We're going to build a dexterous robot hand for research labs. It's a right hand, human-sized, with its own wrist and forearm, and 17 driven axes counting the wrist. The labs run it all day on their own robot arms and mend it themselves, so a finger that gets knocked on a table edge should be working again within ten minutes, with hand tools. It picks up mugs, screwdrivers and coins without dropping the smooth ones. Think 100 hands a year.

It should hold 2 kg in a full grasp with the forearm upright or level, and take 2 kg hooked on the index finger alone for a moment. Flat hand to fist in a second or less. The wrist has to bend at least 30 degrees forward and 55 back. From the arm's face to the middle fingertip I want 380 mm at most, and 210 mm at most from the wrist axis. Keep the palm under 100 mm wide without the thumb, the forearm inside 110 x 95 mm, and the whole thing under 1.4 kg. Everything but the mains adapter has to fit inside that. It bolts to an ISO 9409-1-50-4-M6 arm face: four M6 on a 50 mm circle, a 31.5 mm centring bore and a 6 mm dowel. The labs have 12 V, 150 W on an XT30 plug, and a PC with USB-C. Rooms are dry, 15 to 30 °C.

For making it, we have a small mill and lathe, resin and filament printers, a casting bench for rubbers and resins, and an electronics bench. Our usual suppliers do circuit boards, sheet metal, powder printing, moulding, castings, springs, machining and catalogue parts.

## Design

**Where the motors go**

I start with the loads. In a full grasp I let each of the five fingertips carry 0.25 kg and the palm the other 0.75 kg. A straight middle finger is 80 mm from knuckle to tip, so its knuckle must hold 2.45 N x 80 mm = 0.20 N m for as long as the grasp lasts. The hook on the index is a short overload: 20 N, 15 mm past the middle joint.

The first choice is motors in the fingers or motors in the forearm. The smallest smart servo that I trust with this is 34 x 20 x 23 mm and 23 g. It's wider than an 18.2 mm finger, and sixteen of them would hang 370 g on the wrist. So they go in the forearm and pull cords. One cord and a return spring per joint would halve the cords, but the servo would then fight the spring all day. I take two opposed cords per axis, 32 in all.

Each finger gets three driven axes: spread, knuckle and middle joint. The joint nearest the tip is a fixed bend. The thumb gets four and the wrist one, which makes 17.

The spool size comes from both sides. The servo stalls at 0.92 N m, and I count a fifth of that as continuous. On an 8 mm core with 0.4 mm cord the pull acts at 4.2 mm: 0.184 / 0.0042 = 44 N continuous, and 192 N at the 0.7 A limit. The knuckle's cord acts at 7.3 mm. If three quarters of the pull survives the liners and pins, that is 0.24 N m continuous and 1.05 N m peak. The index knuckle's servo alone is set to 0.72 A, because the hook on a straight finger asks 1.06 N m: that puts 197 N into its cord and gives 1.05 x 0.72 / 0.7 = 1.08 N m. A 10 mm core would leave 0.19 N m, too little. A 6 mm core would put 252 N into a cord that breaks at 260 N in its knot. The cord is braided UHMWPE, because nylon stretches too much for position control.

The sixteen servos stand back to back on a printed lattice: two columns, four rows, two faces. All on one face would add four rows of 24.5 mm and make the hand 440 mm long. The half depth adds up to 42 mm: 28 to the servo's horn, 9.9 for spools and bearing, 0.9 of air, a 1.52 mm steel strip, 0.18 of air and a 1.5 mm cover. The strip's pegs carry the outer ends of the spools, so the servo shafts don't take the cords' pull alone.

**Joints that let go**

A pinned hinge passes a knock straight into the plastic. Here each digit joint turns on two bearings, pressed on printed stubs, and they snap into open seats. They are 6 x 10 x 3 at the spread joints, where the hook on the index presses hardest, and 4 x 8 x 3 at the others. A seat's mouth is 0.3 mm narrower than its bearing. The cords always pull the joint home, and an overload pops it out.

Cords for an outer joint must not feel the inner one. They cross each inner axis between two steel pins, 1 mm apart. The wrist needs this most: a cord running 5 mm off its axis would move 8.7 mm over 100 degrees, which is 68 degrees at a knuckle. All 32 cords therefore converge in two staggered rows and cross between two 3 x 50 pins at the wrist. PTFE liners, 1.4 mm outside, lead them there and out again to the spools.

**The wrist**

The grasp asks about 0.75 N m of the wrist with the hand upright. With it level, 2 kg at a mean lever of about 110 mm asks 2.2 N m. The larger servo holds 0.38 N m continuously, so it can't drive the wrist directly. A toothed belt from 16 to 56 teeth gives 0.38 x 3.5 x 0.95 = 1.26 N m continuous and 3.20 N m peak. The 10 mm belt is as wide as the ear and the cords allow. Its steady pull of 43 N is the real limit: 43 N x 17.8 mm = 0.77 N m. Two PTFE sleeves on 12 degree ramps press on its back, so the ramps and not the clamping screws take most of its push.

**Making a hundred**

The palm and the wrist housing hold 32 curved channels each. No drill or mould core makes those, so they are printed, on our own filament machines. At 100 hands a year the links, spools and tower are printed too, in PLA, which is stiff and holds small detail. Links are printed solid, lying so that the layers run along forks and stubs. PLA softens early, so two 40 mm fans, one blowing in and one out, cool the lattice and the servos stop at 50 °C.

The skins are cast silicone, for grip. Those of the digits stretch over their links, and the palm's clicks in with five studs. A hard nail shows at each tip for coins. The arm flange is turned and milled from 6061-T6, because plastic would creep under M6 bolts; the tower slides over it on a printed key and is held by four radial M4 screws. The strips are laser-cut 304 with turned pegs. Servos, bearings, pins, belt, fans, magnets and liners are bought.

An 18 x 76 mm main board stands on the back of the lattice, with its XT30 and USB-C sockets behind windows in the cover. It fuses each column of four servos at 3 A, against 2.8 A at their current limit. One three-wire lead runs to each column's top servo and one to the wrist's. Twelve small boards pass power and data down the columns.

**Assembly and repair**

Digits are built from the tip inward, threading cords before each joint snaps in. They go into the palm, and the palm and belt into the housing. The wrist servo then slides 16 mm along its bay, taking its pulley into the slack belt. The tower gets fans, boards, servos and main board. The housing goes on top, the cords are wound, and top spools, strips, flange and covers follow.

In service the covers come off their magnets. A key through the hollow peg eases the spool's screw by a turn, and a fingertip clicks the top spool round, 0.55 mm of cord at a time. A popped finger is pushed back by hand.

**Check**

- 17 axes, right hand: met.
- 2 kg grasp: partly missed. With the hand upright the payload asks 42 N of the belt and the hand's own weight about 2 N more, just over its steady 43 N. A straight thumb swung right out asks 0.26 N m of an opposition axis that holds 0.22, and a straight finger loaded sideways asks 0.25 N m of a spread axis that holds 0.24. The thumb's holds 0.207, against 2.45 N x 86.5 mm = 0.212. Level, 2.2 N m plus about 0.2 for the hand's own weight puts 135 N into the belt and is for short holds only; for long I allow about half a kilo. The same holds with the forearm upright and the wrist bent far over. Spring-closed locks on the spools and the palm's shaft must take the long holds. To keep 2 kg hooked on the index when power fails too, the shaft's must hold 4 N m, against 2.95 + 0.2 = 3.15, and the index knuckle's 0.8 N m, against 1.06 x 4.2 / 7.3 = 0.61.
- 2 kg on the index: to be tested, with a straight finger and a bent one. With the middle joint bent 19 degrees the knuckle sees 1.02 N m, and with a straight finger 1.06, against 1.08 at its 0.72 A. The other knuckles' 0.7 A would give 1.05 and narrowly miss. The 1.08 N m is only 2% over the need and rests on my guess of the cords' friction. The wrist sees up to 2.95 N m plus about 0.2 for the hand's own weight, against 3.20. That puts 177 N into the belt, four times its steady pull; its maker's peak rating must cover that, or the belt must change. The knuckle cord's knot presses 145 N on 3 mm² of PLA. At 48 MPa, near PLA's strength, it needs a steel washer, which isn't in the model yet. The weakest place of the spread joint is the stub on its back, whose bearing takes some 180 N. A 4 x 8 x 3 bearing has a static rating of about 140 N, and I estimate 45 MPa in its 4 mm stub. The 6 x 10 x 3 bearing is rated at about 220 N and is no wider, and its 6 mm stub sees 45 x (4 / 6)^3 = 13 MPa.
- Fist in 1 s: 100 degrees at 224 deg/s takes 0.45 s unloaded; to be tested with cords.
- Wrist 30 and 55 degrees: met, 35 and 65.
- Lengths: met, 341.5 mm of 380 from the arm's face and 182.5 mm of 210 from the wrist axis.
- Palm: met, about 90 mm of 100, or 96 over the thumb's upper lug. Forearm: met, 98 x 84 mm in 110 x 95, with all drives and boards inside the hand.
- Mass: not shown; 1.2 kg against 1.4 is an estimate, to be summed from the pieces with their infill and the locks.
- Arm face: met, four M6 on 50 mm, a 31.5 mm spigot and a 6 mm dowel hole. XT30 and USB-C: the windows are drawn, but the board is bare; its sockets and circuit have to be laid out.
- Supply: met, 12.1 A with every drive at its limit, 145 W of 150.
- All-day running at 30 °C: the servos' heat has to be worked out against the fans' air, with 20 degrees between room and stop, then to be tested, with PLA round warm servos.
- Ten-minute repair: to be tested. The knock that frees a seat against its cords has to be worked out, and must spare the stubs. A popped joint is quick; a broken link or cord means rethreading, which will take longer. For the buyer: must those take ten minutes too?
- Grip on smooth things and coins: to be tested.
- 100 a year: the processes suit it; printing hours are not costed, and have to be worked out for our machines.

Some weak spots stay open. Walls between the wrist's channels go down to about half a millimetre; a trial print must show them whole. Printed bearing seats will wear; their life and the cords' must be tested, and short-lived seats need metal inserts. Neighbouring fingers touch unless they spread together, which the controller must see to. Position is read at the servos, so cord stretch goes unseen and must be worked out. There is no brake, so the hand can let go when power is cut. A dropped 2 kg can hurt someone, so the locks must also close when power fails or a servo stops hot, and open by hand to free a caught finger. Whether they fit in the 200 g and 5 W left, and in the (95 - 84) / 2 = 5.5 mm left on each face of the forearm, has to be worked out.

**Open points**

The model that follows doesn't have the locks, the washer under the knuckle cord's knot, or the main board's sockets and circuit yet. They hold up its release.

design.py (build123d, millimetres) builds the pieces and their assembly, and ends with product, the parts list, where each made piece names the folder of its shop programs. Part 1 of 3:

FILE: design.py
"""Tendon-driven right hand with 17 axes, on a forearm tower that holds all its servos."""

import math
from functools import cache

from build123d import *


PLAY = 0.3  # between printed faces that pass each other
PUSH = 0.2  # round a part that is pushed into a printed pocket
SEAT = 0.04  # a printed snap seat over the steel part that it holds
SLIP = 0.1  # a printed hole or key that a part slides into by hand
PRESS = 0.04  # interference in printed plastic: 1% strain on 4 mm. It takes up play; a shoulder or floor each way holds the part
BARB, WRIST_BARB = 0.15, 0.25  # each of the two lips of a snap seat; the cords' pull keeps a joint home
GRIP = 0.15  # each wall of a skin is stretched so far over its core
CORD = 0.4  # braided UHMWPE line: breaks at 430 N, at 260 N in a knot
# Share of a cord's pull that is left after its liners (friction 0.05) and steel pins (0.08), with the joints bent; the thumb's cords turn further
CORD_YIELD, THUMB_YIELD = {"spread": 0.75, "knuckle": 0.75, "tip": 0.6, "opposition": 0.8}, 0.85
ANCHOR_HOLE, KNOT_HOLE = 1, 2.8  # in the links each cord ends in a stopper knot with a second tied round it, 2.2 across; it bears on 3 mm2, with 11 MPa at rated torque
CORD_SLOT = 1.8  # where the outer joints' cords pass through a link
LINER, LINER_BORE, CHANNEL = 1.4, 0.8, 2  # PTFE tube (AWG 21, thin wall) and its printed channel; the layers' steps and the print's undersize take 0.4 of the play
PROUD = 1  # liners stand out of their channels. The cord presses each into its bends, where the print grips it three times as hard as the cord drags it
LINER_GRIP, GRIP_AT, GRIP_L = 1.35, 1, 1.4  # a drilled hole holds a liner that runs too straight for that: in a spread link, and just inside the middle finger's six mouths
SMALL_BEARING, SPREAD_BEARING, WRIST_BEARING = (4, 8, 3), (6, 10, 3), (8, 13, 4)  # MR84ZZ, MR106ZZ and MR138ZZ: bore, outside, width
MAGNET_D, MAGNET_H = 6, 2

# Digits. A link runs along z (u) from its own axis; its palm side (v) is -y.
DIGIT_W = 18.2
TONGUE, SPREAD_TONGUE = 7.6, 11.4  # each leaves a web of 1.6 or more between its pins' pockets and its stubs
STUB_ROOT = 0.15  # a stub's root fills the chamfer of its bearing's bore
KNUCKLE_R, SPREAD_R = 9.5, 8  # fork cheeks at the knuckle; cheeks and tongue at the spread axis
SPUR, GROOVE = 1.6, 0.8  # a tongue's disc is this much under its fork's radius, and its cord this much deeper
SPREAD_L = 20.5
KNUCKLE_RANGE, MIDDLE_RANGE = (-25, 100), (-15, 107)
SPREAD, FAN_OUT = 30, {"index": 10, "middle": 0, "ring": -8, "little": -17}  # each way from a finger's fanned middle position
THUMB_SPREAD_RANGE, OPPOSITION_RANGE, WRIST_RANGE = (-18, 55), (-45, 33), (-65, 35)
BACK_FACE = 60  # a link's back ends on a plane at this angle to its length
PIN_D, PIN_GAP, PIN_BACKING = 2, 1, 0.5  # a wall backs each pin from end to end, to so far past its middle
KNUCKLE_PIN, GUIDE_PIN, SPREAD_PIN, THUMB_PIN = 4, 12, 8, 30  # lengths
BLEND, BEVEL_AT = 1, 54  # on the rims of tongues and in the roots of forks; angle at which the bevel on a skin's back begins
FISHTAIL, THUMB_TAIL = [(-4.9, 6.3), (-2.2, 5.2), (-3.4, 0)], 23  # u and x of a spread link's horn, the horn's root and the tail; the thumb's is turned toward its cords
PAD_GAP, CHEEK_STEP = 3, (1.2, 2.9)  # on a spread link's palm side: the notch between its two pads; depth and width of the step inside each cheek's rim
STOP_Y = 2.6  # the palm's stop blocks leave so much free each side of the cords
CORE_W, CORE_T, CORE_CORNER, TIP_CORE_W = 13, 14, 2, 9.4  # the printed core under a skin
KNUCKLE_CORD_X, KNUCKLE_KNOT_X, KNOT_U = 2.3, 3.2, 13.5
ANCHOR_ANGLE, GUIDE_ANGLE = 30, 164  # a cord leaves its tongue, and a tip's cord meets its guide pin, at these angles; it keeps its lever through the whole range
NAIL_W, NAIL_L, NAIL_R = 10, 9, 3.5
SPREAD_LINER = ((0.8, 2.3, 4.6), (KNUCKLE_CORD_X, 4.7, 13.2))  # from and to, mirrored in y
SPREAD_LINER_L = 8
SPREAD_CORD, SPREAD_KNOT, KNOT_DEPTH = (6.9, 2), (3.3, 13), 3.2  # x and u of the two ends of the hole to a spread cord's knot; its pocket lies in line with it
THUMB_CORD, THUMB_GROOVE = (2.4, 6.6), 7.1  # the thumb's cords come aslant: the groove of its -x cord runs on so far, to keep its lever
# Skin sections: u, width, back v, palm v, corner, roundness of the corner (0 a facet, 1 an arc)
FINGERTIP = [(2, 18.2, -8.6, 8.6, 4, 0.15), (10, 17.8, -8.6, 8.8, 4, 0.15), (18, 16.8, -8, 9, 4, 0.25), (25, 16.2, -6.6, 10, 4.4, 0.5), (32, 16.2, -4, 11.2, 5.4, 0.8),
             (37, 14.6, -2, 11.4, 5.6, 1), (40.4, 11.4, -0.5, 10.3, 4.6, 1), (42.3, 7.2, 1, 8, 2.9, 1), (43, 3.4, 2.3, 5.6, 1.3, 1)]
FINGERTIP_CORE = [(3, -6.6), (17, -6), (25, -4.4), (33, -1.4), (38, 1), (38, 5), (3, 6.6)]
THUMB_TIP = [(2, 19, -10.2, 8.8, 4, 0.15), (10, 19, -10, 8.2, 4, 0.2), (17, 18.6, -9.2, 7.8, 4.6, 0.4), (23, 17.8, -8.2, 7.4, 5.4, 0.7), (27.5, 15.6, -7.4, 6, 5.4, 1),
             (30.6, 12.2, -6.8, 3.2, 4.2, 1), (32.3, 8.2, -6.2, -0.2, 2.5, 1), (33, 4, -5.2, -2.4, 1.1, 1)]
THUMB_CORE = [(3, -7.4), (20, -6.4), (28, -4.8), (28, 0), (20, 4), (3, 6.8)]
# kind: proximal length, radius of its fork, tip length, tip sections, tip core, v down to which the nail shows
KINDS = {"index": (38, 8.5, 40.5, FINGERTIP, FINGERTIP_CORE, 3.2), "middle": (38, 8.5, 42, FINGERTIP, FINGERTIP_CORE, 3.2),
         "little": (30, 8.5, 37, FINGERTIP, FINGERTIP_CORE, 3.2), "thumb": (33, 9, 33, THUMB_TIP, THUMB_CORE, -3.4)}
DIGITS = {"index": "index", "middle": "middle", "ring": "middle", "little": "little", "thumb": "thumb"}
ROOTS = {"index": ((26, -2.5, 233), -7), "middle": ((4, 0, 241), 0), "ring": ((-18.5, -1, 233.5), 4), "little": ((-39.5, -4, 222.5), 10)}  # spread axis, and its turn in the palm's arch
POSE = {"index": (2, 3, 19), "middle": (0, 17, 31), "ring": (-0.5, 25, 29), "little": (1, 29, 42), "thumb": (-13, 25, 20)}  # spread, knuckle, middle joint
OPPOSITION_POSE = 15
PAYLOAD, FINGERTIP_LOAD, GRASP_AT = 2, 0.25, (-5, -30, 220)  # kg in a grasp; each fingertip bears its share and the palm the rest

# Thumb base. Its z is the opposition axis, its x points to the thumb.
THUMB_AT, THUMB_LEAN, THUMB_TILT, THUMB_TURN = (30, -11, 190), 35, 16, -105
DRUM_R, DRUM_L, DRUM_ROOM = 8, 32, 9.6
THUMB_OFFSET, THUMB_RISE, THUMB_SKEW = 19, 41, -17  # spread axis: from the drum's; zero direction from z; its twist about x
THUMB_ENTRIES = [(255, -12.5, 204), *[(232, z, 232) for z in (-8.5, -5.1, -1.7, 1.7, 5.1, 8.5)], (215, 12.5, 266)]  # angle, z and heading of the cords' way into the palm
# Their channels lead on so far in line with the cord, then bend toward two points, taken from the entry and from the band
THUMB_BENDS = [(5, (0.5, 9, -4), (-2, -2, 11)), (6.5, (-4.5, 10, -6.5), (-1, 3, 13)), (6.5, (-12.5, 8, -5.5), (-0.5, 3, 15.5)), (7.5, (-13.5, 2, -2.5), (-1, 0, 21.5)),
               (5, (-11, 5.5, 1.5), (-0.5, -9, 30)), (6.5, (-15, 6, 2), (2, -17.5, 31.5)), (10.5, (-18, -2, 4), (0.5, -15.5, 28.5)), (9.5, (-18.5, -2.5, 4.5), (-0.5, -7.5, 38))]
THUMB_ROOM = [(-1, -9), (2.6, -11.2), (7.8, -15), (40, -32), (40, 40), (-16, 40), (-9.4, -1)]  # what the base sweeps
# sections along x: x, z from, z to, y from, y to, corner
THUMB_BASE = [(0, -15.9, 15.9, -6, 7.4, 3), (6, -15.9, 15.6, -9, 12, 5), (12, -14.5, 13.5, -11, 15, 6), (18, -11.5, 11, -12, 16, 6.5), (23, -8.4, 9.4, -12, 15, 6), (27.5, -3, 6, -11.4, 12.5, 3.5)]

# Palm: z, x from, x to, y from, y to, corner
PALM = [(167, -24.3, 28, -8, 7.5, 5), (173, -32, 32, -14, 10, 8), (182, -36, 34, -17, 11.5, 9), (195, -40, 38, -16.5, 12, 9), (208, -46.5, 41.5, -16.5, 12, 9),
        (219, -49, 39.5, -16, 11.8, 8), (230, -48.5, 36.5, -14, 11.4, 7), (242, -47, 35, -11, 10.8, 7)]
PALM_TOP = [(-52, 217), (-39.5, 221), (-18.5, 232), (4, 239), (26, 232), (42, 226)]  # x and z of the palm's top edge, with its corners at the fingers' axes; the webs between the fingers end on it
PALM_SKIN, SKIN_EDGE_Y, LEDGE_DRAFT = 2.2, 1.5, 0.3
SKIN_TOP = [(-56, 201), (-41, 201), (-30, 212), (-18.5, 222.5), (4, 229), (14, 227.5), (24, 223.5)]
SKIN_THUMB = [(21.5, 218), (14, 206.5), (7, 191), (4, 178.5)]  # the skin's edge round the thumb
SKIN_SILL = [(174.5, -38.4, 30, -19.8, 12, 12), (180.5, -29.8, 30, -11.2, 12, 3.4)]  # the sloping ledge under it, in rows like the palm's
PALM_STUDS = [(-27, 204), (-8, 217), (11, 217), (-22, 184), (-3, 192)]
# Cords in the palm: axis, x and y at the finger's root, y of their layer, row and place in the band
FINGER_CORDS = [("spread", -7.2, 0), ("knuckle", -1.5, -1.4), ("tip", -1.5, 1.4), ("tip", 1.5, -1.4), ("knuckle", 1.5, 1.4), ("spread", 7.2, 0)]
LAYERS = {"index": (5.3, 1, 9), "ring": (5.3, 1, 1), "little": (-5.6, -1, 1)}
MIDDLE_CORDS = [("spread", -7.2, 0, 5, 1, 8), ("knuckle", -1.3, -1.3, -1.6, -1, 0), ("tip", -1.3, 1.3, 1, 1, 0),
                ("tip", 1.3, 1.3, 1, 1, 7), ("knuckle", 1.3, -1.3, -1.6, -1, 7), ("spread", 7.2, 0, 1.4, 1, 15)]
ROOT_FLOOR = 10  # the floor of a finger's slot lies this far under its spread axis

# Wrist
WRIST_Z, DECK_Z, EAR_TOP = 159, 150, 165
BAND_PITCH, BAND_Y, BAND_Z = 2.6, 2.8, 163.5  # two staggered rows of sixteen channels
PALM_MOUTH, DECK_MOUTH = (1.3, 16), (3.2, 22)  # y and lean of the liners' ends: each aims at the gap between the wrist pins
WRIST_PIN_D, WRIST_PIN, WRIST_PIN_X = 3, 50, 1.4  # the last is x of their middle
CHEEK_X, CHEEK_R, SHOULDER_X, NECK = 21.2, 8.5, 33, 11  # the palm's shaft: inner face and radius of its cheeks; its bearing shoulders; where it meets the palm
CRADLE = [(-1, 2.3), (-1, 3.6), (0.8, 7.3), (NECK, 7.3), (NECK, 2.3)]  # height over the axis and y: a wall backs each pin from cheek to cheek
TOE, TOE_X = (4, 10), 27.8  # a toe lands on the deck between these distances from the axis; outer face of its cheek
SHAFT_AF = 18  # the hexagon that carries the palm pulley
# The belt's steady working pull is 43 N. The payload asks 42 N of it with the forearm upright; with the forearm level it asks 123 N, which is for short holds only
BELT_PITCH, BELT_W, BELT_L, BELT_X = 2, 10, 146, -27.2  # GT2, as wide as the cords and the ear allow
BELT_GAP = 0.3  # from its back to the housing, all round the drive pulley: under half a tooth, so that it cannot climb out of mesh
BELT_DENT = 2.45  # the belt is 0.85 longer than its straight way; each sleeve takes up half of that by its dent
TENSIONER_SLIDE, TENSIONER_RAMP = 3, 12  # a sleeve slides so far either way on a ramp at this angle to the belt; the ramp bears the belt's push
PALM_TEETH, DRIVE_TEETH, PITCH_LINE = 56, 16, 0.25
PULLEY_X, PULLEY_W, PULLEY_ROOM = -22.1, 10.9, 1.3  # the palm pulley's inner face and its width; room round its teeth for its flange
DRIVE_Y, DRIVE_Z, PULLEY_PRESS = 12, 127, 0.03  # the drive pulley's axis
DRIVE_HUB, DRIVE_BEARING_Z, DRIVE_SLIDE = 3.6, 16.2, 16  # from the horn: the drive pulley's hub and bearing; the servo slides so far along its bay to take the pulley into the belt
WRIST_SERVO, WRIST_SERVO_AXIS, WRIST_HORN, WRIST_HORN_PCD, WRIST_SERVO_HOLES = (46.5, 28.5, 34), 11.25, (20.5, 2), 16, (40, 22)  # XC430
WRIST_HORN_X, CARRIER_T, CARRIER_EAR, CARRIER_EAR_TOP = -17.6, 3.4, 2.5, 6.6
SLEEVE_D, SLEEVE_L, TENSIONER_AT, TENSIONER_WALL = 6, 11, 0.37, (-41.4, -35.7)  # place along the belt; x of the wall that it is clamped to
SQUARE_NUT, NUT_SHIFT = (7, 2.2), 0.6  # DIN 562 M4; it passes the ramp so far aside on its way in
BELT_TOOTH, BELT_BACK = 0.75, 0.63
WRIST_RUN = [(0, 8, 145.6), (0, 16, 144.7), (0.14, 24.5, 143.2)]  # over the wrist servo: share of the way across, y, z
# Housing: z, width, depth, corner; its ears stand wide enough for the belt
HOUSING = [(115, 98, 84, 18), (123, 98, 84, 18), (131, 96, 81, 18), (138, 91, 73, 18), (144, 85.4, 60, 16), (150, 82, 42, 12), (157, 80, 26, 8), (EAR_TOP, 78.6, 20, 6)]
HOUSING_SCREWS = [(-43, -13), (42.5, -16), (42.5, 16)]
HOUSING_PEGS, HOUSING_SEAT = [(-42.5, 14), (42.5, 0)], 5.6

# Tower
TOWER_Z, TOWER_W, TOWER_D, TOWER_R = HOUSING[0]
SIDE_Y, SIDE_T, COVER_T = TOWER_D / 2 - TOWER_R, 2.4, 1.5
SOLE_T, BASE_H, ROOF_T = 1.5, 12, 7
SERVO, SERVO_AXIS, HORN, HORN_PCD = (34, 20, 23), 9.5, (16, 3), 12  # XC330
WEB, RACK_Y = 2, 12  # half thickness of the lattice; depth of the bays
COLUMNS, ROW_PITCH, TOP_ROW = (-18.25, 18.25), 24.5, 97.5
ROWS = [TOP_ROW - ROW_PITCH * k for k in range(4)]
HOOK_W, HOOK_T, HOOK_BARB, HOOK_STEP = 5, 1.6, 0.5, 6  # snap hooks between the rows hold the servos in; the two of a gap stand a step apart
BUS_DEPTH, BUS_PITCH, BUS_PIN = 11, 2.5, 0.64  # a servo's two recesses; in each a JST B3B-EH-A header faces the servo's back
BUS_HEADER, BUS_SIDES = (10, 1.6, 5.1, 6), (-1.6, -1.2, 0.8, 2.2)  # its length, and heights of its floor, pins and shroud; from its pins to its closed wall, outside and in, to its ribs and to its open side
BUS_PLUG, BUS_TAIL, BUS_HOLE = (9.5, 6.5), 0.4, 0.95  # JST EHR-3: length and height; its wires are clipped so far under the board, in holes of this size
SEAT_X, LINK_BOARD, BOARD_T, BOARD_PEG, PLUG_Z = -10.75, (14, 16), 1, 2.4, 4.7  # a connector board's place from the servo's output
FAN_ZS, GRILLE_D, GRILLE_SLOTS = (33, 82), 45, ((18, 20), (12, 16.8))
FLANGE_D, FLANGE_SPIGOT, FLANGE_PCD, FLANGE_DOWEL = 63, (31.5, 3), 50, 6  # ISO 9409-1-50-4-M6; the spigot is h7
FLANGE_BORE, FLANGE_SCREW_Z, FLANGE_EDGE, FLANGE_KEY = 26, 8, 0.5, (6.35, 6, 67.5)  # half-round keyway that clocks the tower: across, deep, angle
FLANGE_BOLT, FLANGE_HEAD, DOWEL_DEPTH, FLANGE_SEAT_R, FLANGE_TAP = 6.6, (11, 6.5), 4.5, 41, (8.5, 10.5)  # head: across, deep; tap: thread, drill
HOLDER_W, HOLDER_T, HOLDER_Y, HOLDER_SCREW_Z, HOLDER_ENDS = 8, 1.52, 38.8, 7, (2.5, TOWER_Z + 2.5)  # it stands 0.9 clear of the spools' bearings
HOLDER_HOLE, HOLDER_SINK, HOLDER_NUT_Y, HOLDER_SWING = 3.4, 5.2, 33.6, 12
PEG_TAIL, PEG_L, PEG_BORE = 3, 3.3, 1.7  # a 1.3 mm key reaches the spool's screw through the peg
LOW_MAGNET, HIGH_MAGNET = (43, 7), (42.6, 27.8)  # x and z in the base; x and y under the housing
MAIN_BOARD, MAIN_T, MAIN_AT = (18, 76), 1.6, (27, 51)  # size; y and z of its underside's middle
MAIN_HOLES = [(2, z + ROW_PITCH / 2 - MAIN_AT[1]) for z in (ROWS[3], ROWS[1])]  # over two posts that stand between the servo rows
POWER_AT, USB_AT, FAN_PLUG_AT, WRIST_BUS_AT = (0, -7.9), (0, -22.2), (-4.6, MAIN_HOLES[0][1]), (-3, 24.6)  # sockets on the main board
BOARD_CORNER, MAIN_HOLE_D = 1, 2.2
BUS_AT = [(x, y) for y in (2.2, 13.4) for x in (-3, 3)]
AIR_WAY = (31, 38, -14, 14)  # x and y of a window in the roof: the fans' air reaches the back and the underside of the wrist servo

# Drives: stall torque and current, speed without load, and the current that each servo is set to. Rated torque is a fifth of stall
SMALL_DRIVE, INDEX_DRIVE, WRIST_DRIVE = (0.92, 0.8, 390, 0.7), (0.92, 0.8, 390, 0.72), (1.9, 1.4, 420, 0.71)  # the second is the index knuckle's
BELT_YIELD = 0.95

# Spool stack, z from the horn's face
CORE_D, SPOOL_D, WHEEL_D, SPLINE = 8, 17, 18, (6, 1.5, 2.4)  # the top spool's rim is a thumbwheel; spline: lobes, their width, root radius
STACK = {"flange": 1.5, "ratchet": 2.7, "floor": 4.1, "rim": 5, "washer": 5.1, "wheel": 6.8, "bearing": 6.9, "top": 9.8}
CORD_Z, KNOT_R, FLUTES = (2.1, 5.5), 6, (20, 1.6)
RATCHET_TEETH, RATCHET_R, RATCHET_TOOTH = 48, 7.2, (0.7, 0.2, 0.3)  # face teeth from this radius to the rim: foot, land, height. A click takes up 0.55 of cord: 13 N at most
WAVE_WASHER = (2.2, 5, 0.5)  # DIN 137 M2: 0.3 thick, and it presses up to 0.9 high
KNOT_SLOT = (2.4, 0.8)  # width of the dovetail that takes the bottom cord's knot, at its foot and its mouth
HORN_Y = WEB + SERVO[2] + HORN[1]
EXITS = ((9.1, 2.6), (9.5, 3.5))  # first cord from its spool column, and the pitch of the next: inboard, outboard

# Fan: side, thickness, hole pitch, hole, bore, hub, blades, arm
FAN_S, FAN_T, FAN_P, FAN_HOLE, FAN_BORE, FAN_HUB, FAN_BLADES, FAN_ARM = 40, 10, 32, 3.5, 37.4, 21, 7, 2


# ---------------------------------------------------------------- places

FLEX = Plane((0, 0, 0), x_dir=(0, 0, 1), z_dir=(1, 0, 0))  # a bending joint: x along the link, y to the palm side, z the axis
SWING = Plane((0, 0, 0), x_dir=(0, 0, 1), z_dir=(0, 1, 0))  # a spread joint
DOWN = (Align.CENTER, Align.CENTER, Align.MAX)
UP = (Align.CENTER, Align.CENTER, Align.MIN)
SOLE = Pos(Z=FLANGE_SPIGOT[1])  # all heights count from the tower's sole, which stands so far over the end of the flange's spigot
WRIST = Pos(Z=WRIST_Z) * FLEX.location
THUMB = Pos(THUMB_AT) * Rot(Y=THUMB_LEAN) * Rot(X=-THUMB_TILT) * Rot(Z=THUMB_TURN)
THUMB_SEATS = THUMB * Rot(Z=OPPOSITION_POSE)
THUMB_ROOT = Pos(X=THUMB_OFFSET) * Rot(X=THUMB_SKEW) * Rot(Y=THUMB_RISE)


def polar(r, degrees):
    return r * math.cos(math.radians(degrees)), r * math.sin(math.radians(degrees))


def at(place, *point):
    return (place * Pos(*point)).position


def way(place, *direction):
    return at(place, *direction) - place.position


def root(digit):
    """The fork that a digit's spread link snaps into."""
    return THUMB * THUMB_ROOT if digit == "thumb" else Pos(ROOTS[digit][0]) * Rot(Z=ROOTS[digit][1])


def spread_range(digit):
    return THUMB_SPREAD_RANGE if digit == "thumb" else (FAN_OUT[digit] - SPREAD, FAN_OUT[digit] + SPREAD)


def links(digit):
    """Where a digit's spread, proximal and tip links stand."""
    spread, knuckle, middle = POSE[digit]
    first = root(digit) * Rot(Y=spread)
    second = first * Pos(Z=SPREAD_L) * Rot(X=knuckle)
    return first, second, second * Pos(Z=KINDS[DIGITS[digit]][0]) * Rot(X=middle)


# ---------------------------------------------------------------- outer forms

def section(plane, x0, x1, y0, y1, corner, roundness=1.0):
    """A rectangle whose corners are facets, arcs or in between."""
    inset = corner * (0.5 - 0.207 * roundness)
    corners = [((x1, y1 - corner), (x1 - inset, y1 - inset), (x1 - corner, y1)), ((x0 + corner, y1), (x0 + inset, y1 - inset), (x0, y1 - corner)),
               ((x0, y0 + corner), (x0 + inset, y0 + inset), (x0 + corner, y0)), ((x1 - corner, y0), (x1 - inset, y0 + inset), (x1, y0 + corner))]
    edges = []
    for k, arc in enumerate(corners):
        edges += [Edge.make_three_point_arc(*arc), Edge.make_line(arc[2], corners[(k + 1) % 4][0])]
    return plane * Wire(edges)


def digit_form(rows):
    return Solid.make_loft([section(Plane.XY.offset(u), -w / 2, w / 2, -palm, -back, corner, roundness) for u, w, back, palm, corner, roundness in rows])


@cache
def tip_form(kind):
    length, rows = KINDS[kind][2:4]
    return digit_form([(u * length / rows[-1][0], *rest) for u, *rest in rows])


@cache
def proximal_form(kind):
    length, fork = KINDS[kind][:2]
    return digit_form([(3, DIGIT_W, -KNUCKLE_R, KNUCKLE_R, 3.6, 0.15), (length / 2, DIGIT_W - 0.8, -fork - 0.4, fork + 1, 3.6, 0.15), (length - 3, DIGIT_W, -fork - 0.2, fork + 0.4, 3.6, 0.15)])


@cache
def spread_form():
    return digit_form([(-SPREAD_R - 1, 14, -7, 7, 3, 0.6), (2, 16.2, -7.6, 7.6, 3, 0.6), (11, DIGIT_W, -9, 9, 3, 0.6), (SPREAD_L, DIGIT_W + 0.2, -10.4, 10.4, 3, 0.6), (SPREAD_L + KNUCKLE_R + 1, DIGIT_W - 0.2, -10, 10, 3, 0.6)])


@cache
def thumb_base_form():
    return Solid.make_loft([section(Plane.YZ.offset(x), y0, y1, z0, z1, corner) for x, z0, z1, y0, y1, corner in THUMB_BASE])


def upright_form(rows, under=0.0):
    return Solid.make_loft([section(Plane.XY.offset(z), x0 + under, x1 - under, y0 + under, y1 - under, corner - under) for z, x0, x1, y0, y1, corner in rows])


@cache
def palm_form(under=0.0):
    return upright_form(PALM, under)


@cache
def housing_form():
    return upright_form([(z, -w / 2, w / 2, -d / 2, d / 2, corner) for z, w, d, corner in HOUSING])


# ---------------------------------------------------------------- channels

def ease(t):
    t = min(max(t, 0), 1)
    return t * t * (3 - 2 * t)


def band_x(row, k):
    """Place k of the palm's front (-1) or back (1) row."""
    return (k - 7.5 - row / 4) * BAND_PITCH


def downward(lean):
    """Leaning toward the palm side."""
    return Vector(0, *polar(-1, 90 - lean))


def band_mouth(row, k):
    """Where a channel leaves the palm, and its heading there."""
    return Vector(band_x(row, k), row * PALM_MOUTH[0], BAND_Z), downward(row * PALM_MOUTH[1])


def finger_channel(digit, x, y, layer, row, k):
    """It begins in line with its cord, which comes from the rim of the tongue or from the pins on its axis."""
    start, (end, heading), lean = at(root(digit), max(x, -6) if digit == "little" else x, y, -ROOT_FLOOR), band_mouth(row, k), 0 if digit == "middle" else 0.4
    points = [start]
    for t in (n / 8 for n in range(2, 8)):
        across = (1 - lean) * ease(t / 0.9) + lean * math.sin(min(t / 0.9, 1) * math.pi / 2)
        deep = start.Y + (layer - start.Y) * ease(t / 0.32) + (row * BAND_Y - layer) * ease((t - 0.68) / 0.28)
        points.append((start.X + (end.X - start.X) * across, deep, start.Z + (BAND_Z - start.Z) * t))
    return Edge.make_spline([*points, end], [(start - at(root(digit), 0 if y else x, y, 0)).normalized(), heading], scale=False)


def thumb_channel(n):
    (angle, z, inward), (end, heading), (lead, first, second) = THUMB_ENTRIES[n], band_mouth(-1, 15 - n), THUMB_BENDS[n]
    start = at(THUMB, *polar(DRUM_ROOM, angle), z)
    return Edge.make_bezier(start, start + way(THUMB, *polar(lead, inward), 0), start + Vector(first), end + Vector(second), end - heading * 6, end)


@cache
def cords():
    """The 32 cords: digit, axis, side of the joint that it pulls on, row and place in the band, channel through the palm."""
    found = []
    for digit in ROOTS:
        table = MIDDLE_CORDS if digit == "middle" else [(axis, x, y, LAYERS[digit][0] + y, LAYERS[digit][1], LAYERS[digit][2] + n) for n, (axis, x, y) in enumerate(FINGER_CORDS)]
        found += [(digit, axis, side, row, k, finger_channel(digit, x, y, layer, row, k)) for side, (axis, x, y, layer, row, k) in zip((-1, -1, 1, -1, 1, 1), table)]
    axes = ("opposition", "spread", "knuckle", "tip", "tip", "knuckle", "spread", "opposition")
    return found + [("thumb", axis, side, -1, 15 - n, thumb_channel(n)) for n, (axis, side) in enumerate(zip(axes, (-1, 1, -1, -1, 1, 1, -1, 1)))]


def spool_of(k):
    """Column, row and layer (0 bottom, 1 top spool) that place k of the housing's front face feeds. The inner cords go to the highest servo."""
    column, n = divmod(k, 8)
    return (column, 3 - n, 0) if n < 4 else (column, n - 4, 1)


@cache
def housing_channel(k):
    """From the deck under the wrist to the tower's front; the back has the same sixteen, turned half round."""
    column, row, layer = spool_of(k)
    first, pitch = EXITS[column == layer]
    x0, x1, y1 = band_x(1, k), COLUMNS[column] + (2 * layer - 1) * (first + pitch * row), HORN_Y + CORD_Z[layer]
    run = [(0, DECK_MOUTH[0], DECK_Z), *WRIST_RUN, (0.42, y1 - 1.5, TOWER_Z + 21), (0.86, y1, TOWER_Z + 10), (1, y1, TOWER_Z)]
    return Edge.make_spline([(x0 + (x1 - x0) * share, -y, z) for share, y, z in run], [downward(DECK_MOUTH[1]), (0, 0, -1)], scale=False)


def channel_for(curve, past):
    """A liner's channel, which runs on straight past both ends of the curve."""
    places = [(curve @ (n / 18), curve % (n / 18)) for n in range(19)]
    (a, first), (b, last) = places[0], places[-1]
    across, rims = Vector(1, 0.3, 0), []
    for point, heading in [(a - first * past, first), *places, (b + last * past, last)]:
        across = (across - heading * across.dot(heading)).normalized()
        rims.append(Plane(point, across, heading) * Wire.make_polygon([polar(CHANNEL / 2 / math.cos(math.pi / 8), 45 * k + 22.5) for k in range(8)]))  # eight-sided round the round liner
    return Solid.make_loft(rims)


def tube_wall(curve, d):
    """The faces and the two rims of a tube that follows a curve in tangent arcs, two to each twelfth, and stands proud at both ends."""
    goals = [curve @ 0]
    for n in range(12):
        a, b, s, t = curve @ (n / 12), curve @ ((n + 1) / 12), curve % (n / 12), curve % ((n + 1) / 12)
        chord, both = b - a, s + t
        reach = chord.dot(chord) / (chord.dot(both) + math.sqrt(chord.dot(both) ** 2 + 2 * (1 - s.dot(t)) * chord.dot(chord)))
        goals += [(a + b + (s - t) * reach) / 2, b]
    point, heading, wall = curve @ 0 - (curve % 0) * PROUD, curve % 0, []
    first = rim = Edge.make_circle(d / 2, Plane(point, z_dir=heading))
    for goal in goals + [curve @ 1 + (curve % 1) * PROUD]:
        chord = goal - point
        ahead = heading * chord.dot(heading)
        aside = chord - ahead
        if aside.length < 0.002:
            wall.append(Face.extrude(rim, ahead))
            rim, point = rim.translate(ahead), point + ahead
        else:
            axis, angle = Axis(point + aside * (chord.length / aside.length) ** 2 / 2, heading.cross(aside)), 2 * chord.get_angle(heading)
            wall.append(Face.revolve(rim, angle, axis))
            rim, point, heading = rim.rotate(axis, angle), goal, heading.rotate(Axis((0, 0, 0), axis.direction), angle)
    return wall, (Wire([first]), Wire([rim]))


def liner(curve):
    (outside, rims), (inside, bores) = tube_wall(curve, LINER), tube_wall(curve, LINER_BORE)
    with BuildPart() as tube:
        add(Solid(Shell(outside + inside + [Face(rim, [bore]) for rim, bore in zip(rims, bores)])))
    return tube.part


# ---------------------------------------------------------------- features that the joints share; each works on the part being built

def slab(face, plane, a, b, mode=Mode.ADD):
    """Extrudes a sketch, laid on the plane, from a to b along the plane's normal."""
    extrude(plane.offset(a) * face, b - a, dir=plane.z_dir, mode=mode)


def outline(*points):
    return Face(Wire.make_polygon(points))


def disc(r, x=0.0, y=0.0):
    return Face(Wire.make_circle(r, Plane((x, y, 0))))


def patch(x0, x1, y0, y1):
    return outline((x0, y0), (x1, y0), (x1, y1), (x0, y1))


def sector(r, a, b):
    arc = Edge.make_three_point_arc(polar(r, a), polar(r, (a + b) / 2), polar(r, b))
    return Face(Wire([Edge.make_line((0, 0), polar(r, a)), arc, Edge.make_line(polar(r, b), (0, 0))]))


def slot(r, half):
    return disc(r, 0, -half) + patch(-r, r, -half, half) + disc(r, 0, half)


def hexagon(across):
    return outline(*[polar(across / math.sqrt(3), 60 * k) for k in range(6)])


def rod(a, b, d, mode=Mode.SUBTRACT):
    line = Vector(b) - Vector(a)
    add(Solid.make_cylinder(d / 2, line.length, Plane(a, z_dir=line)), mode=mode)


def turned(profile, place=Location(), mode=Mode.ADD):
    """Revolves a profile of (r, z) about the place's z."""
    add(place * Solid.revolve(Plane.XZ * outline(*profile), 360, Axis.Z), mode=mode)


def blended(face, half, blend=BLEND):
    """A sketch extruded both ways, with its two rims rounded."""
    with BuildPart() as body:
        slab(face, Plane.XY, -half, half)
        fillet([edge for rim in body.faces().filter_by(Plane.XY) for edge in rim.edges()], blend)
    return body.part


def stubs(joint, half, bearing=SMALL_BEARING):
    """A shoulder and a chamfered journal on each face of a tongue."""
    r, face, end = (bearing[0] + PRESS) / 2, half + PLAY, half + PLAY + bearing[2]
    for side in (0, 180):
        turned([(0, half - 0.4), (r + 0.6, half - 0.4), (r + 0.6, face), (r + STUB_ROOT, face), (r, face + STUB_ROOT), (r, end - 0.4), (r - 0.3, end - 0.1), (0, end - 0.1)], joint.location * Rot(X=side))


def snap_seat(d, reach, flare=None):
    """A round seat that opens along x between two lips, with a lead-in. flare: where its mouth widens again."""
    r, lip = (d + SEAT) / 2, d / 2 - (WRIST_BARB if d == WRIST_BEARING[1] else BARB)
    x = math.sqrt(r * r - lip * lip)
    mouth = [(x, lip), (x + 0.3, lip), (x + 2, r + 0.1)]
    mouth += [(flare, r + 0.1), (flare + 1.8, r + 1.6), (reach, r + 1.6)] if flare else [(reach, r + 0.1)]
    mouth += [(u, -v) for u, v in mouth[::-1]]
    return Face(Wire([Edge.make_three_point_arc((x, -lip), (-r, 0), (x, lip)), *[Edge.make_line(a, b) for a, b in zip(mouth, mouth[1:])]]))


def seats(joint, half, bearing=SMALL_BEARING, reach=14, flare=None):
    """The two bearing seats in a fork whose tongue is 2 x half thick."""
    inner, floor = half + PLAY - 0.1, half + PLAY + bearing[2] + 0.1
    for side in (-1, 1):
        slab(snap_seat(bearing[1], reach, flare), joint, *sorted((side * inner, side * floor)), Mode.SUBTRACT)
        slab(disc(bearing[0] / 2 + 1), joint, *sorted((side * floor, side * (floor + PLAY))), Mode.SUBTRACT)  # clears the inner ring


def guide_pins(joint, length, d=PIN_D):
    """Two pins astride a joint's axis; they snap in from behind, and the cords between them press them home."""
    for side in (-1, 1):
        slab(Pos(Y=side * (d + PIN_GAP) / 2) * Rot(Z=180) * snap_seat(d, 12), joint, -length / 2 - 0.1, length / 2 + 0.1, Mode.SUBTRACT)


def cord_window(fan, throat):
    """Where cords pass a pair of guide pins: a throat between the pins, and a fan behind them. The walls that the cords press the pins on stay whole."""
    side = (PIN_D + PIN_GAP) / 2
    return patch(-2.6, throat, 0.4 - side, side - 0.4) + (fan + disc(3.2)) - [patch(-PIN_BACKING, 12, *sorted((way * (side - 0.4), way * 12))) for way in (-1, 1)]


def groove(joint, wrap, z, up_to, width=1.0):
    """A cord's way round a tongue, open as far as up_to along the link."""
    slab(patch(-14, up_to, -14, 14) - disc(wrap), joint, z - width / 2, z + width / 2, Mode.SUBTRACT)


def stop_face(limits):
    """Both links' palm sides end on planes at this angle, and meet at full flexion."""
    return (179 - limits[1]) / 2


def child_room(limits):
    return sector(80, -BACK_FACE, stop_face(limits))


def parent_room(limits):
    return sector(80, 180 - stop_face(limits), 180 + BACK_FACE)


def tongue(fork_r, limits):
    """The disc that runs in a fork. Its spur meets the fork's bridge at full extension."""
    spur, half = BACK_FACE - 179 - limits[0], TONGUE / 2 + 0.1
    add(FLEX.location * blended(disc(fork_r - SPUR), half))
    add(FLEX.location * (blended(disc(fork_r), half + 0.05) & blended(outline((0, 0), polar(30, spur), (30, 0)), half + 0.1)))
    for side in (-1, 1):
        rod((side * TONGUE / 2, 0, 0), (side * DIGIT_W, 0, 0), 2 * (fork_r + PLAY))
    stubs(FLEX, TONGUE / 2)


def fork_gap(joint, fork_r, limits):
    half = TONGUE / 2 + PLAY
    add(joint.location * blended(disc(fork_r - SPUR + PLAY) + sector(fork_r + 4, BACK_FACE - 180, 180 - stop_face(limits)), half), mode=Mode.SUBTRACT)
    seats(joint, TONGUE / 2)


def swept(limits, width, start):
    """What a strip covers that begins so far from a spread axis and swings through its range."""
    low, high = limits
    return Rot(Z=low) * patch(start, 40, -width, width) + sector(40, low, high) + Rot(Z=high) * patch(start, 40, -width, width)


def flex_at(u):
    return Plane(Pos(Z=u) * FLEX.location)


def wrap_r(fork_r):
    return fork_r - SPUR - GROOVE + CORD / 2


def anchor(fork_r):
    """u and v of the mouth of the hole that leads from a tongue's groove to the knots."""
    u, v = polar(fork_r - SPUR, ANCHOR_ANGLE)
    return u, v - ANCHOR_HOLE / 2


def cord_anchor(fork_r, x, knot_x):
    """The groove of a bending joint, and the pocket for the two knots of its cord. Their seat is flat, and square to the holes in its middle."""
    (u, v), r = anchor(fork_r), KNOT_HOLE / 2
    groove(FLEX, wrap_r(fork_r) - CORD / 2, x, u, ANCHOR_HOLE + 0.2)
    along = Vector(knot_x - x, 0, KNOT_U - u).normalized()
    for side in (-1, 1):
        rod(Vector(x, side * v, u) - along * 0.2, (knot_x, side * v, KNOT_U), ANCHOR_HOLE)
    slab(disc(r) + patch(-r, 0, -r, r), Plane((knot_x, 0, KNOT_U), along, (0, 1, 0)), -12, 12, Mode.SUBTRACT)


def guide(kind):
    """u and v of the two steel pins between which a tip's cords enter the proximal link."""
    length, fork_r = KINDS[kind][:2]
    u, v = polar(fork_r + PIN_D / 2 + 0.1, GUIDE_ANGLE)
    return length + u, v


def joint_room(fork_r):
    """What a skin leaves free at a joint: the fork's cheeks, and the bevel on its back."""
    u, v = polar(fork_r + PLAY, BEVEL_AT)
    return disc(fork_r + PLAY) + outline((u, -v), (u + 5, -v - 5), (-u - 5, -v - 5), (-u, -v), (0, 0))


# ---------------------------------------------------------------- digits

def nail_window(kind, under=0.0):
    length, down_to = KINDS[kind][2], KINDS[kind][5]
    with BuildPart() as window:
        with BuildSketch(Plane.XZ.offset(down_to - under)), Locations((0, length - NAIL_L + 8)):
            RectangleRounded(NAIL_W - 2 * under, 16 - 2 * under, NAIL_R - under)
        extrude(amount=-20)
    return window.part


def tip_core(kind, under=0.0):
    length, rows, core = KINDS[kind][2:5]
    side = outline(*[(u * length / rows[-1][0], v) for u, v in core])
    with BuildPart() as bone:
        slab(Face(side.outer_wire().offset_2d(-under, Kind.INTERSECTION)) if under else side, FLEX, under - TIP_CORE_W / 2, TIP_CORE_W / 2 - under)
    return bone.part


def tip_link(kind):
    fork_r = KINDS[kind][1]
    with BuildPart() as link:
        add(tip_core(kind))
        slab(child_room(MIDDLE_RANGE), FLEX, -DIGIT_W, DIGIT_W, Mode.INTERSECT)
        add(tip_form(kind) & nail_window(kind))
        tongue(fork_r, MIDDLE_RANGE)
        cord_anchor(fork_r, 0, 0)
    return link.part


def tip_skin_side(kind):
    return child_room(MIDDLE_RANGE) - joint_room(KINDS[kind][1])


def tip_skin_body(kind):
    with BuildPart() as body:
        add(tip_form(kind))
        slab(tip_skin_side(kind), FLEX, -DIGIT_W, DIGIT_W, Mode.INTERSECT)
    return body.part


def tip_skin(kind):
    with BuildPart() as skin:
        add(tip_skin_body(kind))
        add([tip_core(kind, GRIP), nail_window(kind, GRIP)], mode=Mode.SUBTRACT)
    return skin.part


def proximal_core(kind, under=0.0):
    with BuildPart() as bone:
        with BuildSketch():
            RectangleRounded(CORE_W - 2 * under, CORE_T - 2 * under, CORE_CORNER - under)
        extrude(amount=KINDS[kind][0])
    return bone.part


def proximal_room(kind):
    return child_room(KNUCKLE_RANGE) & Pos(X=KINDS[kind][0]) * parent_room(MIDDLE_RANGE)


def proximal_link(kind):
    length, fork_r = KINDS[kind][:2]
    with BuildPart() as link:
        add(proximal_core(kind))
        slab(proximal_room(kind), FLEX, -DIGIT_W, DIGIT_W, Mode.INTERSECT)
        turned([(0, -DIGIT_W / 2), (fork_r - 1, -DIGIT_W / 2), (fork_r, 1 - DIGIT_W / 2), (fork_r, DIGIT_W / 2 - 1), (fork_r - 1, DIGIT_W / 2), (0, DIGIT_W / 2)], flex_at(length).location)
        fork_gap(flex_at(length), fork_r, MIDDLE_RANGE)
        tongue(KNUCKLE_R, KNUCKLE_RANGE)
        cord_anchor(KNUCKLE_R, KNUCKLE_CORD_X, KNUCKLE_KNOT_X)
        guide_pins(FLEX, KNUCKLE_PIN)
        u, v = guide(kind)
        for side in (-1, 1):
            rod((-CORE_W, side * v, u), (CORE_W, side * v, u), PIN_D + SLIP)  # the skin closes both ends
        passage = outline((0, -1), (u, -v), (u + 2, -v - 2), (length, -v - 2), (length, v + 2), (u + 2, v + 2), (u, v), (0, 1))
        fan = Pos(X=-2 * PIN_BACKING) * sector(12, 172 - KNUCKLE_RANGE[1], 188 - KNUCKLE_RANGE[0])
        slab(fan + patch(-2, 0, -1, 1) + passage, FLEX, -CORD_SLOT / 2, CORD_SLOT / 2, Mode.SUBTRACT)  # for the tip's cords
    return link.part


def proximal_skin_side(kind):
    length, fork_r = KINDS[kind][:2]
    return proximal_room(kind) - joint_room(KNUCKLE_R) - Pos(X=length) * joint_room(fork_r)


def proximal_skin_body(kind):
    with BuildPart() as body:
        add(proximal_form(kind))
        slab(proximal_skin_side(kind), FLEX, -DIGIT_W, DIGIT_W, Mode.INTERSECT)
    return body.part


def proximal_skin(kind):
    with BuildPart() as skin:
        add(proximal_skin_body(kind))
        add(proximal_core(kind, GRIP), mode=Mode.SUBTRACT)
    return skin.part


def spread_liner_ends(side):
    return [Vector(x, side * y, z) for x, y, z in SPREAD_LINER]


def spread_liner_hole(side):
    a, b = spread_liner_ends(side)
    return a - (b - a) * 0.3, b + (b - a) * 0.15


def fishtail():
    """The notch in a spread link's tail."""
    horn, foot, tail = map(Vector, FISHTAIL)
    far, other = foot + (horn - foot) * 4, lambda point: (point.X, -point.Y)
    return Face(Wire([Edge.make_three_point_arc(foot, tail, other(foot)), *Wire.make_polygon([other(foot), other(far), far, foot], close=False).edges()]))


def spread_stop():
    """The block in a finger's slot, which the horns of the fishtail meet at the two ends of the range."""
    return Rot(Z=SPREAD) * fishtail() & Rot(Z=-SPREAD) * fishtail() & disc(ROOT_FLOOR + 1.5) - disc(Vector(FISHTAIL[1]).length + PLAY)


def spread_mouth(thumb, side):
    """x and u at which a spread cord leaves its groove for its knot."""
    return THUMB_CORD if thumb and side < 0 else SPREAD_CORD

def spread_link(thumb):
    half, tail, knuckle = SPREAD_TONGUE / 2, Rot(Z=THUMB_TAIL if thumb else 0), flex_at(SPREAD_L)
    with BuildPart() as outside:
        slab(parent_room(KNUCKLE_RANGE) & patch(5.6 - SPREAD_L, 0, -20, 20), knuckle, -DIGIT_W, DIGIT_W)
        add(knuckle.location * blended(disc(KNUCKLE_R), DIGIT_W / 2 + PLAY, 2 * BLEND))
    with BuildPart() as link:
        add(spread_form())
        add(outside.part, mode=Mode.INTERSECT)
        for side in (-1, 1):
            rod((0, side * half, 0), (0, side * DIGIT_W, 0), 2 * (SPREAD_R + PLAY))
        add(SWING.location * blended(disc(SPREAD_R) + outline((0, -SPREAD_R), (8, -SPREAD_R - 0.4), (8, SPREAD_R + 0.4), (0, SPREAD_R)), half))
        slab(tail * fishtail(), SWING, -half, half, Mode.SUBTRACT)
        stubs(SWING, half, SPREAD_BEARING)
        fork_gap(knuckle, KNUCKLE_R, KNUCKLE_RANGE)
        slab(patch(SPREAD_R - 1, SPREAD_L, -PAD_GAP / 2, PAD_GAP / 2), SWING, -12, -half - 0.4, Mode.SUBTRACT)
        step = TONGUE / 2 + PLAY + CHEEK_STEP[1]
        slab(sector(12, 45, 180 - stop_face(KNUCKLE_RANGE)) - disc(KNUCKLE_R - CHEEK_STEP[0]), knuckle, -step, step, Mode.SUBTRACT)
        groove(SWING, SPREAD_R - GROOVE, 0, 4.6)
        if thumb:
            slab(patch(-14, THUMB_GROOVE, -14, 0) - disc(SPREAD_R - GROOVE), SWING, -CORD_SLOT / 2, CORD_SLOT / 2, Mode.SUBTRACT)
        guide_pins(SWING, SPREAD_PIN)
        slab(cord_window(tail * sector(12, 130, 230), 3.2), SWING, -3, 3, Mode.SUBTRACT)  # the four cords of the outer joints leave here
        rod((0, 0, 2), (0, 0, SPREAD_L - 6), CORD_SLOT)
        for side in (-1, 1):
            (x0, u0), (x1, u1) = spread_mouth(thumb, side), SPREAD_KNOT
            rod(*spread_liner_hole(side), LINER_GRIP)
            mouth, knot = Vector(side * x0, 0, u0), Vector(side * x1, 0, u1)
            rod(mouth, knot, ANCHOR_HOLE)
            rod(knot - (knot - mouth).normalized() * KNOT_DEPTH, knot + (knot - mouth).normalized() * 1.6, KNOT_HOLE - 0.2)
    return link.part


def make_index_proximal_link():
    return proximal_link("index")


def make_index_proximal_skin():
    return proximal_skin("index")


def make_index_tip_link():
    return tip_link("index")


def make_index_tip_skin():
    return tip_skin("index")


def make_middle_proximal_link():
    return proximal_link("middle")


def make_middle_proximal_skin():
    return proximal_skin("middle")


def make_middle_tip_link():
    return tip_link("middle")


def make_middle_tip_skin():
    return tip_skin("middle")


def make_little_proximal_link():
    return proximal_link("little")


def make_little_proximal_skin():
    return proximal_skin("little")


def make_little_tip_link():
    return tip_link("little")


def make_little_tip_skin():
    return tip_skin("little")


def make_thumb_proximal_link():
    return proximal_link("thumb")


def make_thumb_proximal_skin():
    return proximal_skin("thumb")


def make_thumb_tip_link():
    return tip_link("thumb")


def make_thumb_tip_skin():
    return tip_skin("thumb")


def make_spread_link():
    return spread_link(False)


def make_thumb_spread_link():
    return spread_link(True)


def make_thumb_base():
    fork, half = Plane(THUMB_ROOT * SWING.location), SPREAD_TONGUE / 2 + PLAY
    with BuildPart() as base:
        add(thumb_base_form())
        Cylinder(DRUM_R, DRUM_L)
        slab(swept(THUMB_SPREAD_RANGE, DIGIT_W / 2 + PLAY, 4.6) - disc(SPREAD_R), fork, -22, 22, Mode.SUBTRACT)
        slab(disc(SPREAD_R - 0.1), fork, -half - 5, half + 5)
        slab(swept(THUMB_SPREAD_RANGE, SPREAD_R + 0.6, 0) + disc(SPREAD_R + 1), fork, -half, half, Mode.SUBTRACT)
        seats(fork, SPREAD_TONGUE / 2, SPREAD_BEARING)
        stubs(Plane.XY, DRUM_L / 2)
        guide_pins(Plane.XY, THUMB_PIN)
        slab(cord_window(sector(12, 168, 262), 2.4) + outline((0, -0.8), (THUMB_OFFSET - 3, -3.6), (THUMB_OFFSET - 3, 3.6), (0, 0.8)), Plane.XY, -9.6, 9.6, Mode.SUBTRACT)  # slit for the thumb's six cords
        for side, (_, z, _) in zip((-1, 1), (THUMB_ENTRIES[0], THUMB_ENTRIES[-1])):
            groove(Plane.XY, DRUM_R - GROOVE, z, 5)
            rod((4, side * 5.6, z), (8, side * 4.4, z), ANCHOR_HOLE)
            rod((8, side * 4.4, z - side * 1.4), (8, side * 4.4, z + side * 6), KNOT_HOLE)
    return base.part


# ---------------------------------------------------------------- palm

FRONT = Plane.XZ  # sketches in x and z; its normal is -y
WRIST_PINS = WRIST * Pos(Z=WRIST_PIN_X)


def skin_outline():
    with BuildSketch() as sketch:
        with BuildLine():
            Spline(*SKIN_TOP)
            Line(SKIN_TOP[-1], SKIN_THUMB[0])
            Spline(*SKIN_THUMB)
            Polyline(SKIN_THUMB[-1], (SKIN_TOP[0][0], SKIN_THUMB[-1][1]), SKIN_TOP[0])
        make_face()
    return sketch.sketch.face()


def skin_zone(drafted=False):
    """Where the skin lies. In the palm, the ledges above and under it are drafted."""
    with BuildPart() as zone:
        if drafted:
            slab(patch(SKIN_TOP[0][0], SKIN_THUMB[-1][0], SKIN_SILL[0][0] + 1, SKIN_THUMB[-1][1]), FRONT, -SKIN_EDGE_Y, 30)
            add(upright_form(SKIN_SILL), mode=Mode.SUBTRACT)
            extrude(FRONT.offset(11.5) * (skin_outline() & patch(-30, 24, 209, 240)), 8, dir=(0, -1, LEDGE_DRAFT))
        slab(skin_outline(), FRONT, -SKIN_EDGE_Y, 30)
        add(palm_form(PALM_SKIN), mode=Mode.SUBTRACT)
    return zone.part


def studs(play):
    """Mushrooms on the palm skin, and with play their sockets."""
    found = []
    for x, z in PALM_STUDS:
        y = min(point.Y for point, _ in palm_form(PALM_SKIN).find_intersection_points(Axis((x, 0, z), (0, 1, 0))))
        profile = [(0, -1), (1.8 + play, -1), (1.8 + play, 1.4), (2.3 + play, 1.9 - play), (2.3 + play, 2.3), (1.5 + play, 3.1 + play), (0, 3.1 + play)]
        found.append(Pos(x, y, z) * Rot(X=-90) * Solid.revolve(Plane.XZ * outline(*profile), 360, Axis.Z))
    return found


def make_palm_skin():
    with BuildPart() as skin:
        add(palm_form())
        add(skin_zone(), mode=Mode.INTERSECT)
        add(studs(0))
    return skin.part


def toe(limit):
    """Lands flat on the deck at that end of the wrist's range."""
    deck, (heel, tip), side = DECK_Z - WRIST_Z, TOE, math.copysign(1, limit)
    return Rot(Z=-limit) * outline((0, 0), (0.2 - CHEEK_R, 0), (deck, side * heel), (deck, side * tip), (deck + 2.5, side * tip), (2, side * 7))


def gripped():
    """The middle finger's cords by their numbers, each with the place where the palm grips its liner; z leads into the channel."""
    return {n: Plane(curve @ (GRIP_AT / curve.length), z_dir=curve % (GRIP_AT / curve.length)) for n, (digit, *_, curve) in enumerate(cords()) if digit == "middle"}


def make_palm():
    half, wrist, lug = SPREAD_TONGUE / 2 + PLAY, Plane(WRIST), DRUM_L / 2 + PLAY
    with BuildPart() as palm:
        add(palm_form())
        with BuildSketch(FRONT):
            with BuildLine():
                Spline(*PALM_TOP)
                Polyline(PALM_TOP[-1], (PALM_TOP[-1][0], 260), (PALM_TOP[0][0], 260), PALM_TOP[0])
            make_face()
        extrude(amount=30, both=True, mode=Mode.SUBTRACT)
        add([skin_zone(True), *studs(0.05)], mode=Mode.SUBTRACT)
        for digit in ROOTS:
            fork, top = root(digit) * SWING.location, half + 5
            turned([(0, -top), (SPREAD_R - 1, -top), (SPREAD_R, 1 - top), (SPREAD_R, top - 1), (SPREAD_R - 1, top), (0, top)], fork)
        for digit in ROOTS:
            fork = Plane(root(digit) * SWING.location)
            slab(patch(-ROOT_FLOOR, 14, -12.5, 16 if digit == "index" else 12.5), fork, -half, half, Mode.SUBTRACT)
            slab(swept(spread_range(digit), DIGIT_W / 2 + PLAY, 5.2) - disc(SPREAD_R + 0.1), fork, -16, 16, Mode.SUBTRACT)
            seats(fork, SPREAD_TONGUE / 2, SPREAD_BEARING, reach=9, flare=4.5)
            for side in (-1, 1):
                slab(Rot(Z=FAN_OUT[digit]) * spread_stop(), fork, *sorted((side * STOP_Y, side * (half + 0.5))))
        # thumb lugs
        turned([(0, -lug - 5.2), (5.6, -lug - 5.2), (7, -lug - 3.8), (7, lug + 3.8), (5.6, lug + 5.2), (0, lug + 5.2)], THUMB)
        slab(outline(*THUMB_ROOM) + disc(DRUM_ROOM), Plane(THUMB), -lug, lug, Mode.SUBTRACT)
        seats(Plane(THUMB_SEATS), DRUM_L / 2, reach=20, flare=4.2)
        # wrist shaft: two cheeks, with the cords' gap and the cradles of the guide pins between them
        slab(patch(BAND_Z - WRIST_Z, NECK, -6, 6), wrist, -CHEEK_X, CHEEK_X)
        cheek = disc(CHEEK_R) + outline((0, -CHEEK_R + 0.1), (NECK, -7.5), (NECK, 7.5), (0, CHEEK_R - 0.1))
        slab(cheek, wrist, PULLEY_X, -CHEEK_X)
        for face in (cheek, *map(toe, WRIST_RANGE)):
            slab(face, wrist, CHEEK_X, TOE_X)
        for side in (-1, 1):
            slab(outline(*[(u, side * v) for u, v in CRADLE]), wrist, -CHEEK_X, CHEEK_X)
        rod((CHEEK_X + 1, 0, WRIST_Z), (SHOULDER_X, 0, WRIST_Z), 2 * CHEEK_R - 4, Mode.ADD)
        slab(disc(pulley_r(PALM_TEETH) + PULLEY_ROOM), wrist, -SHOULDER_X - 4, PULLEY_X, Mode.SUBTRACT)
        slab(Rot(Z=90) * hexagon(SHAFT_AF + PRESS), wrist, -SHOULDER_X + 0.1, PULLEY_X)
        stubs(wrist, SHOULDER_X, WRIST_BEARING)
        guide_pins(Plane(WRIST_PINS), WRIST_PIN, WRIST_PIN_D)
        slab(patch(-12, -WRIST_PIN_D, -PIN_GAP, PIN_GAP), Plane(WRIST_PINS), -WRIST_PIN / 2 - 0.1, WRIST_PIN / 2 + 0.1, Mode.SUBTRACT)  # one mouth for both
        add(palm.part.cut(Compound([channel_for(cord[-1], 2.6 if cord[0] == "thumb" else 1.5) for cord in cords()])), mode=Mode.REPLACE)
        r, wall, half = LINER_GRIP / 2, CHANNEL / 2 + 0.2, GRIP_L / 2
        for place in gripped().values():  # a funnel leads the liner in from the wrist's side
            turned([(r, -half), (wall, -half), (wall, half + 1.2), (r, half)], place.location)
    return palm.part


def palm_liner(n):
    return liner(cords()[n][-1])


def wrist_liner(k):
    return liner(housing_channel(k))


def make_spread_liner():
    with BuildPart() as tube:
        Cylinder(LINER / 2, SPREAD_LINER_L, align=UP)
        Hole(LINER_BORE / 2)
    return tube.part


# ---------------------------------------------------------------- wrist

def pulley_r(teeth):
    """Over the teeth of a pulley."""
    return teeth * BELT_PITCH / math.tau - PITCH_LINE


def belt_centres():
    return math.hypot(DRIVE_Y, WRIST_Z - DRIVE_Z)


DRIVE = Pos(WRIST_HORN_X, DRIVE_Y, DRIVE_Z) * Plane((0, 0, 0), x_dir=(0, 1, 0), z_dir=(-1, 0, 0)).location  # on the wrist servo's horn
BELT = Plane((BELT_X, DRIVE_Y, DRIVE_Z), x_dir=(0, -DRIVE_Y, WRIST_Z - DRIVE_Z), z_dir=(1, 0, 0))  # x toward the palm pulley
DRIVE_PIN_Z = DRIVE_BEARING_Z + SMALL_BEARING[2] - 10


def belt_loop(beyond, dented=True):
    """The outline that lies so far beyond the tips of both pulleys' teeth. A sleeve bends it the other way, so its radius is negative."""
    drive, palm = (Vector(), pulley_r(DRIVE_TEETH) + beyond), (Vector(belt_centres(), 0), pulley_r(PALM_TEETH) + beyond)
    first, second = ((tensioner_at(side), beyond - BELT_BACK - SLEEVE_D / 2) for side in (-1, 1))
    wheels, edges = [drive, first, palm, second] if dented else [drive, palm], []
    pairs = list(zip(wheels, wheels[1:] + wheels[:1]))
    leaves = [math.degrees(math.atan2(q.Y - p.Y, q.X - p.X) - math.acos((a - b) / (q - p).length)) for (p, a), (q, b) in pairs]
    for k, ((p, a), (q, b)) in enumerate(pairs):
        wrap = (leaves[k] - leaves[k - 1]) % math.copysign(360, a)
        arc = [p + polar(a, leaves[k - 1] + wrap * t) for t in (0, 0.5, 1)]
        edges += [Edge.make_three_point_arc(*arc), Edge.make_line(arc[2], q + polar(b, leaves[k]))]
    return Face(Wire(edges))


def belt_back():
    """The angle at which the back of a straight strand faces, in the belt's plane."""
    return 90 + math.degrees(math.asin((pulley_r(PALM_TEETH) - pulley_r(DRIVE_TEETH)) / belt_centres()))


def tensioner_at(side):
    """Where a sleeve stands against the back of the belt, in the belt's plane."""
    a, b, off = pulley_r(DRIVE_TEETH), pulley_r(PALM_TEETH), BELT_BACK + SLEEVE_D / 2 - BELT_DENT
    return Vector(polar(a + (b - a) * TENSIONER_AT + off, side * belt_back())) + (belt_centres() * TENSIONER_AT, 0)


def tensioner(side):
    """Its z points out of the housing's wall, from the wall's outer face; its x points at the ramp, and it slides along y."""
    return BELT.location * Pos(tensioner_at(side)) * Pos(Z=TENSIONER_WALL[0] - BELT_X) * Rot(Z=side * (belt_back() + TENSIONER_RAMP)) * Rot(X=180)


def make_belt():
    with BuildPart() as belt:
        slab(belt_loop(BELT_BACK) - belt_loop(0), Plane.XY, -BELT_W / 2, BELT_W / 2)
    return belt.part


def toothed(teeth):
    """GT2 grooves."""
    r = pulley_r(teeth)
    return disc(r) - [Rot(Z=360 * k / teeth) * (disc(0.58, r - BELT_TOOTH + 0.58) + patch(r - BELT_TOOTH + 0.58, r + 1, -0.58, 0.58)) for k in range(teeth)]


def make_palm_pulley():
    """Its one flange and the palm's cheek guide the belt."""
    r = pulley_r(PALM_TEETH)
    with BuildPart() as pulley:
        slab(toothed(PALM_TEETH), Plane.XY, 0, PULLEY_W)
        turned([(0, 0), (r + 0.9, 0), (r + 0.9, 0.4), (r + 0.05, 0.7), (0, 0.7)])
        slab(Rot(Z=90) * hexagon(SHAFT_AF), Plane.XY, 0, PULLEY_W, Mode.SUBTRACT)
    return pulley.part
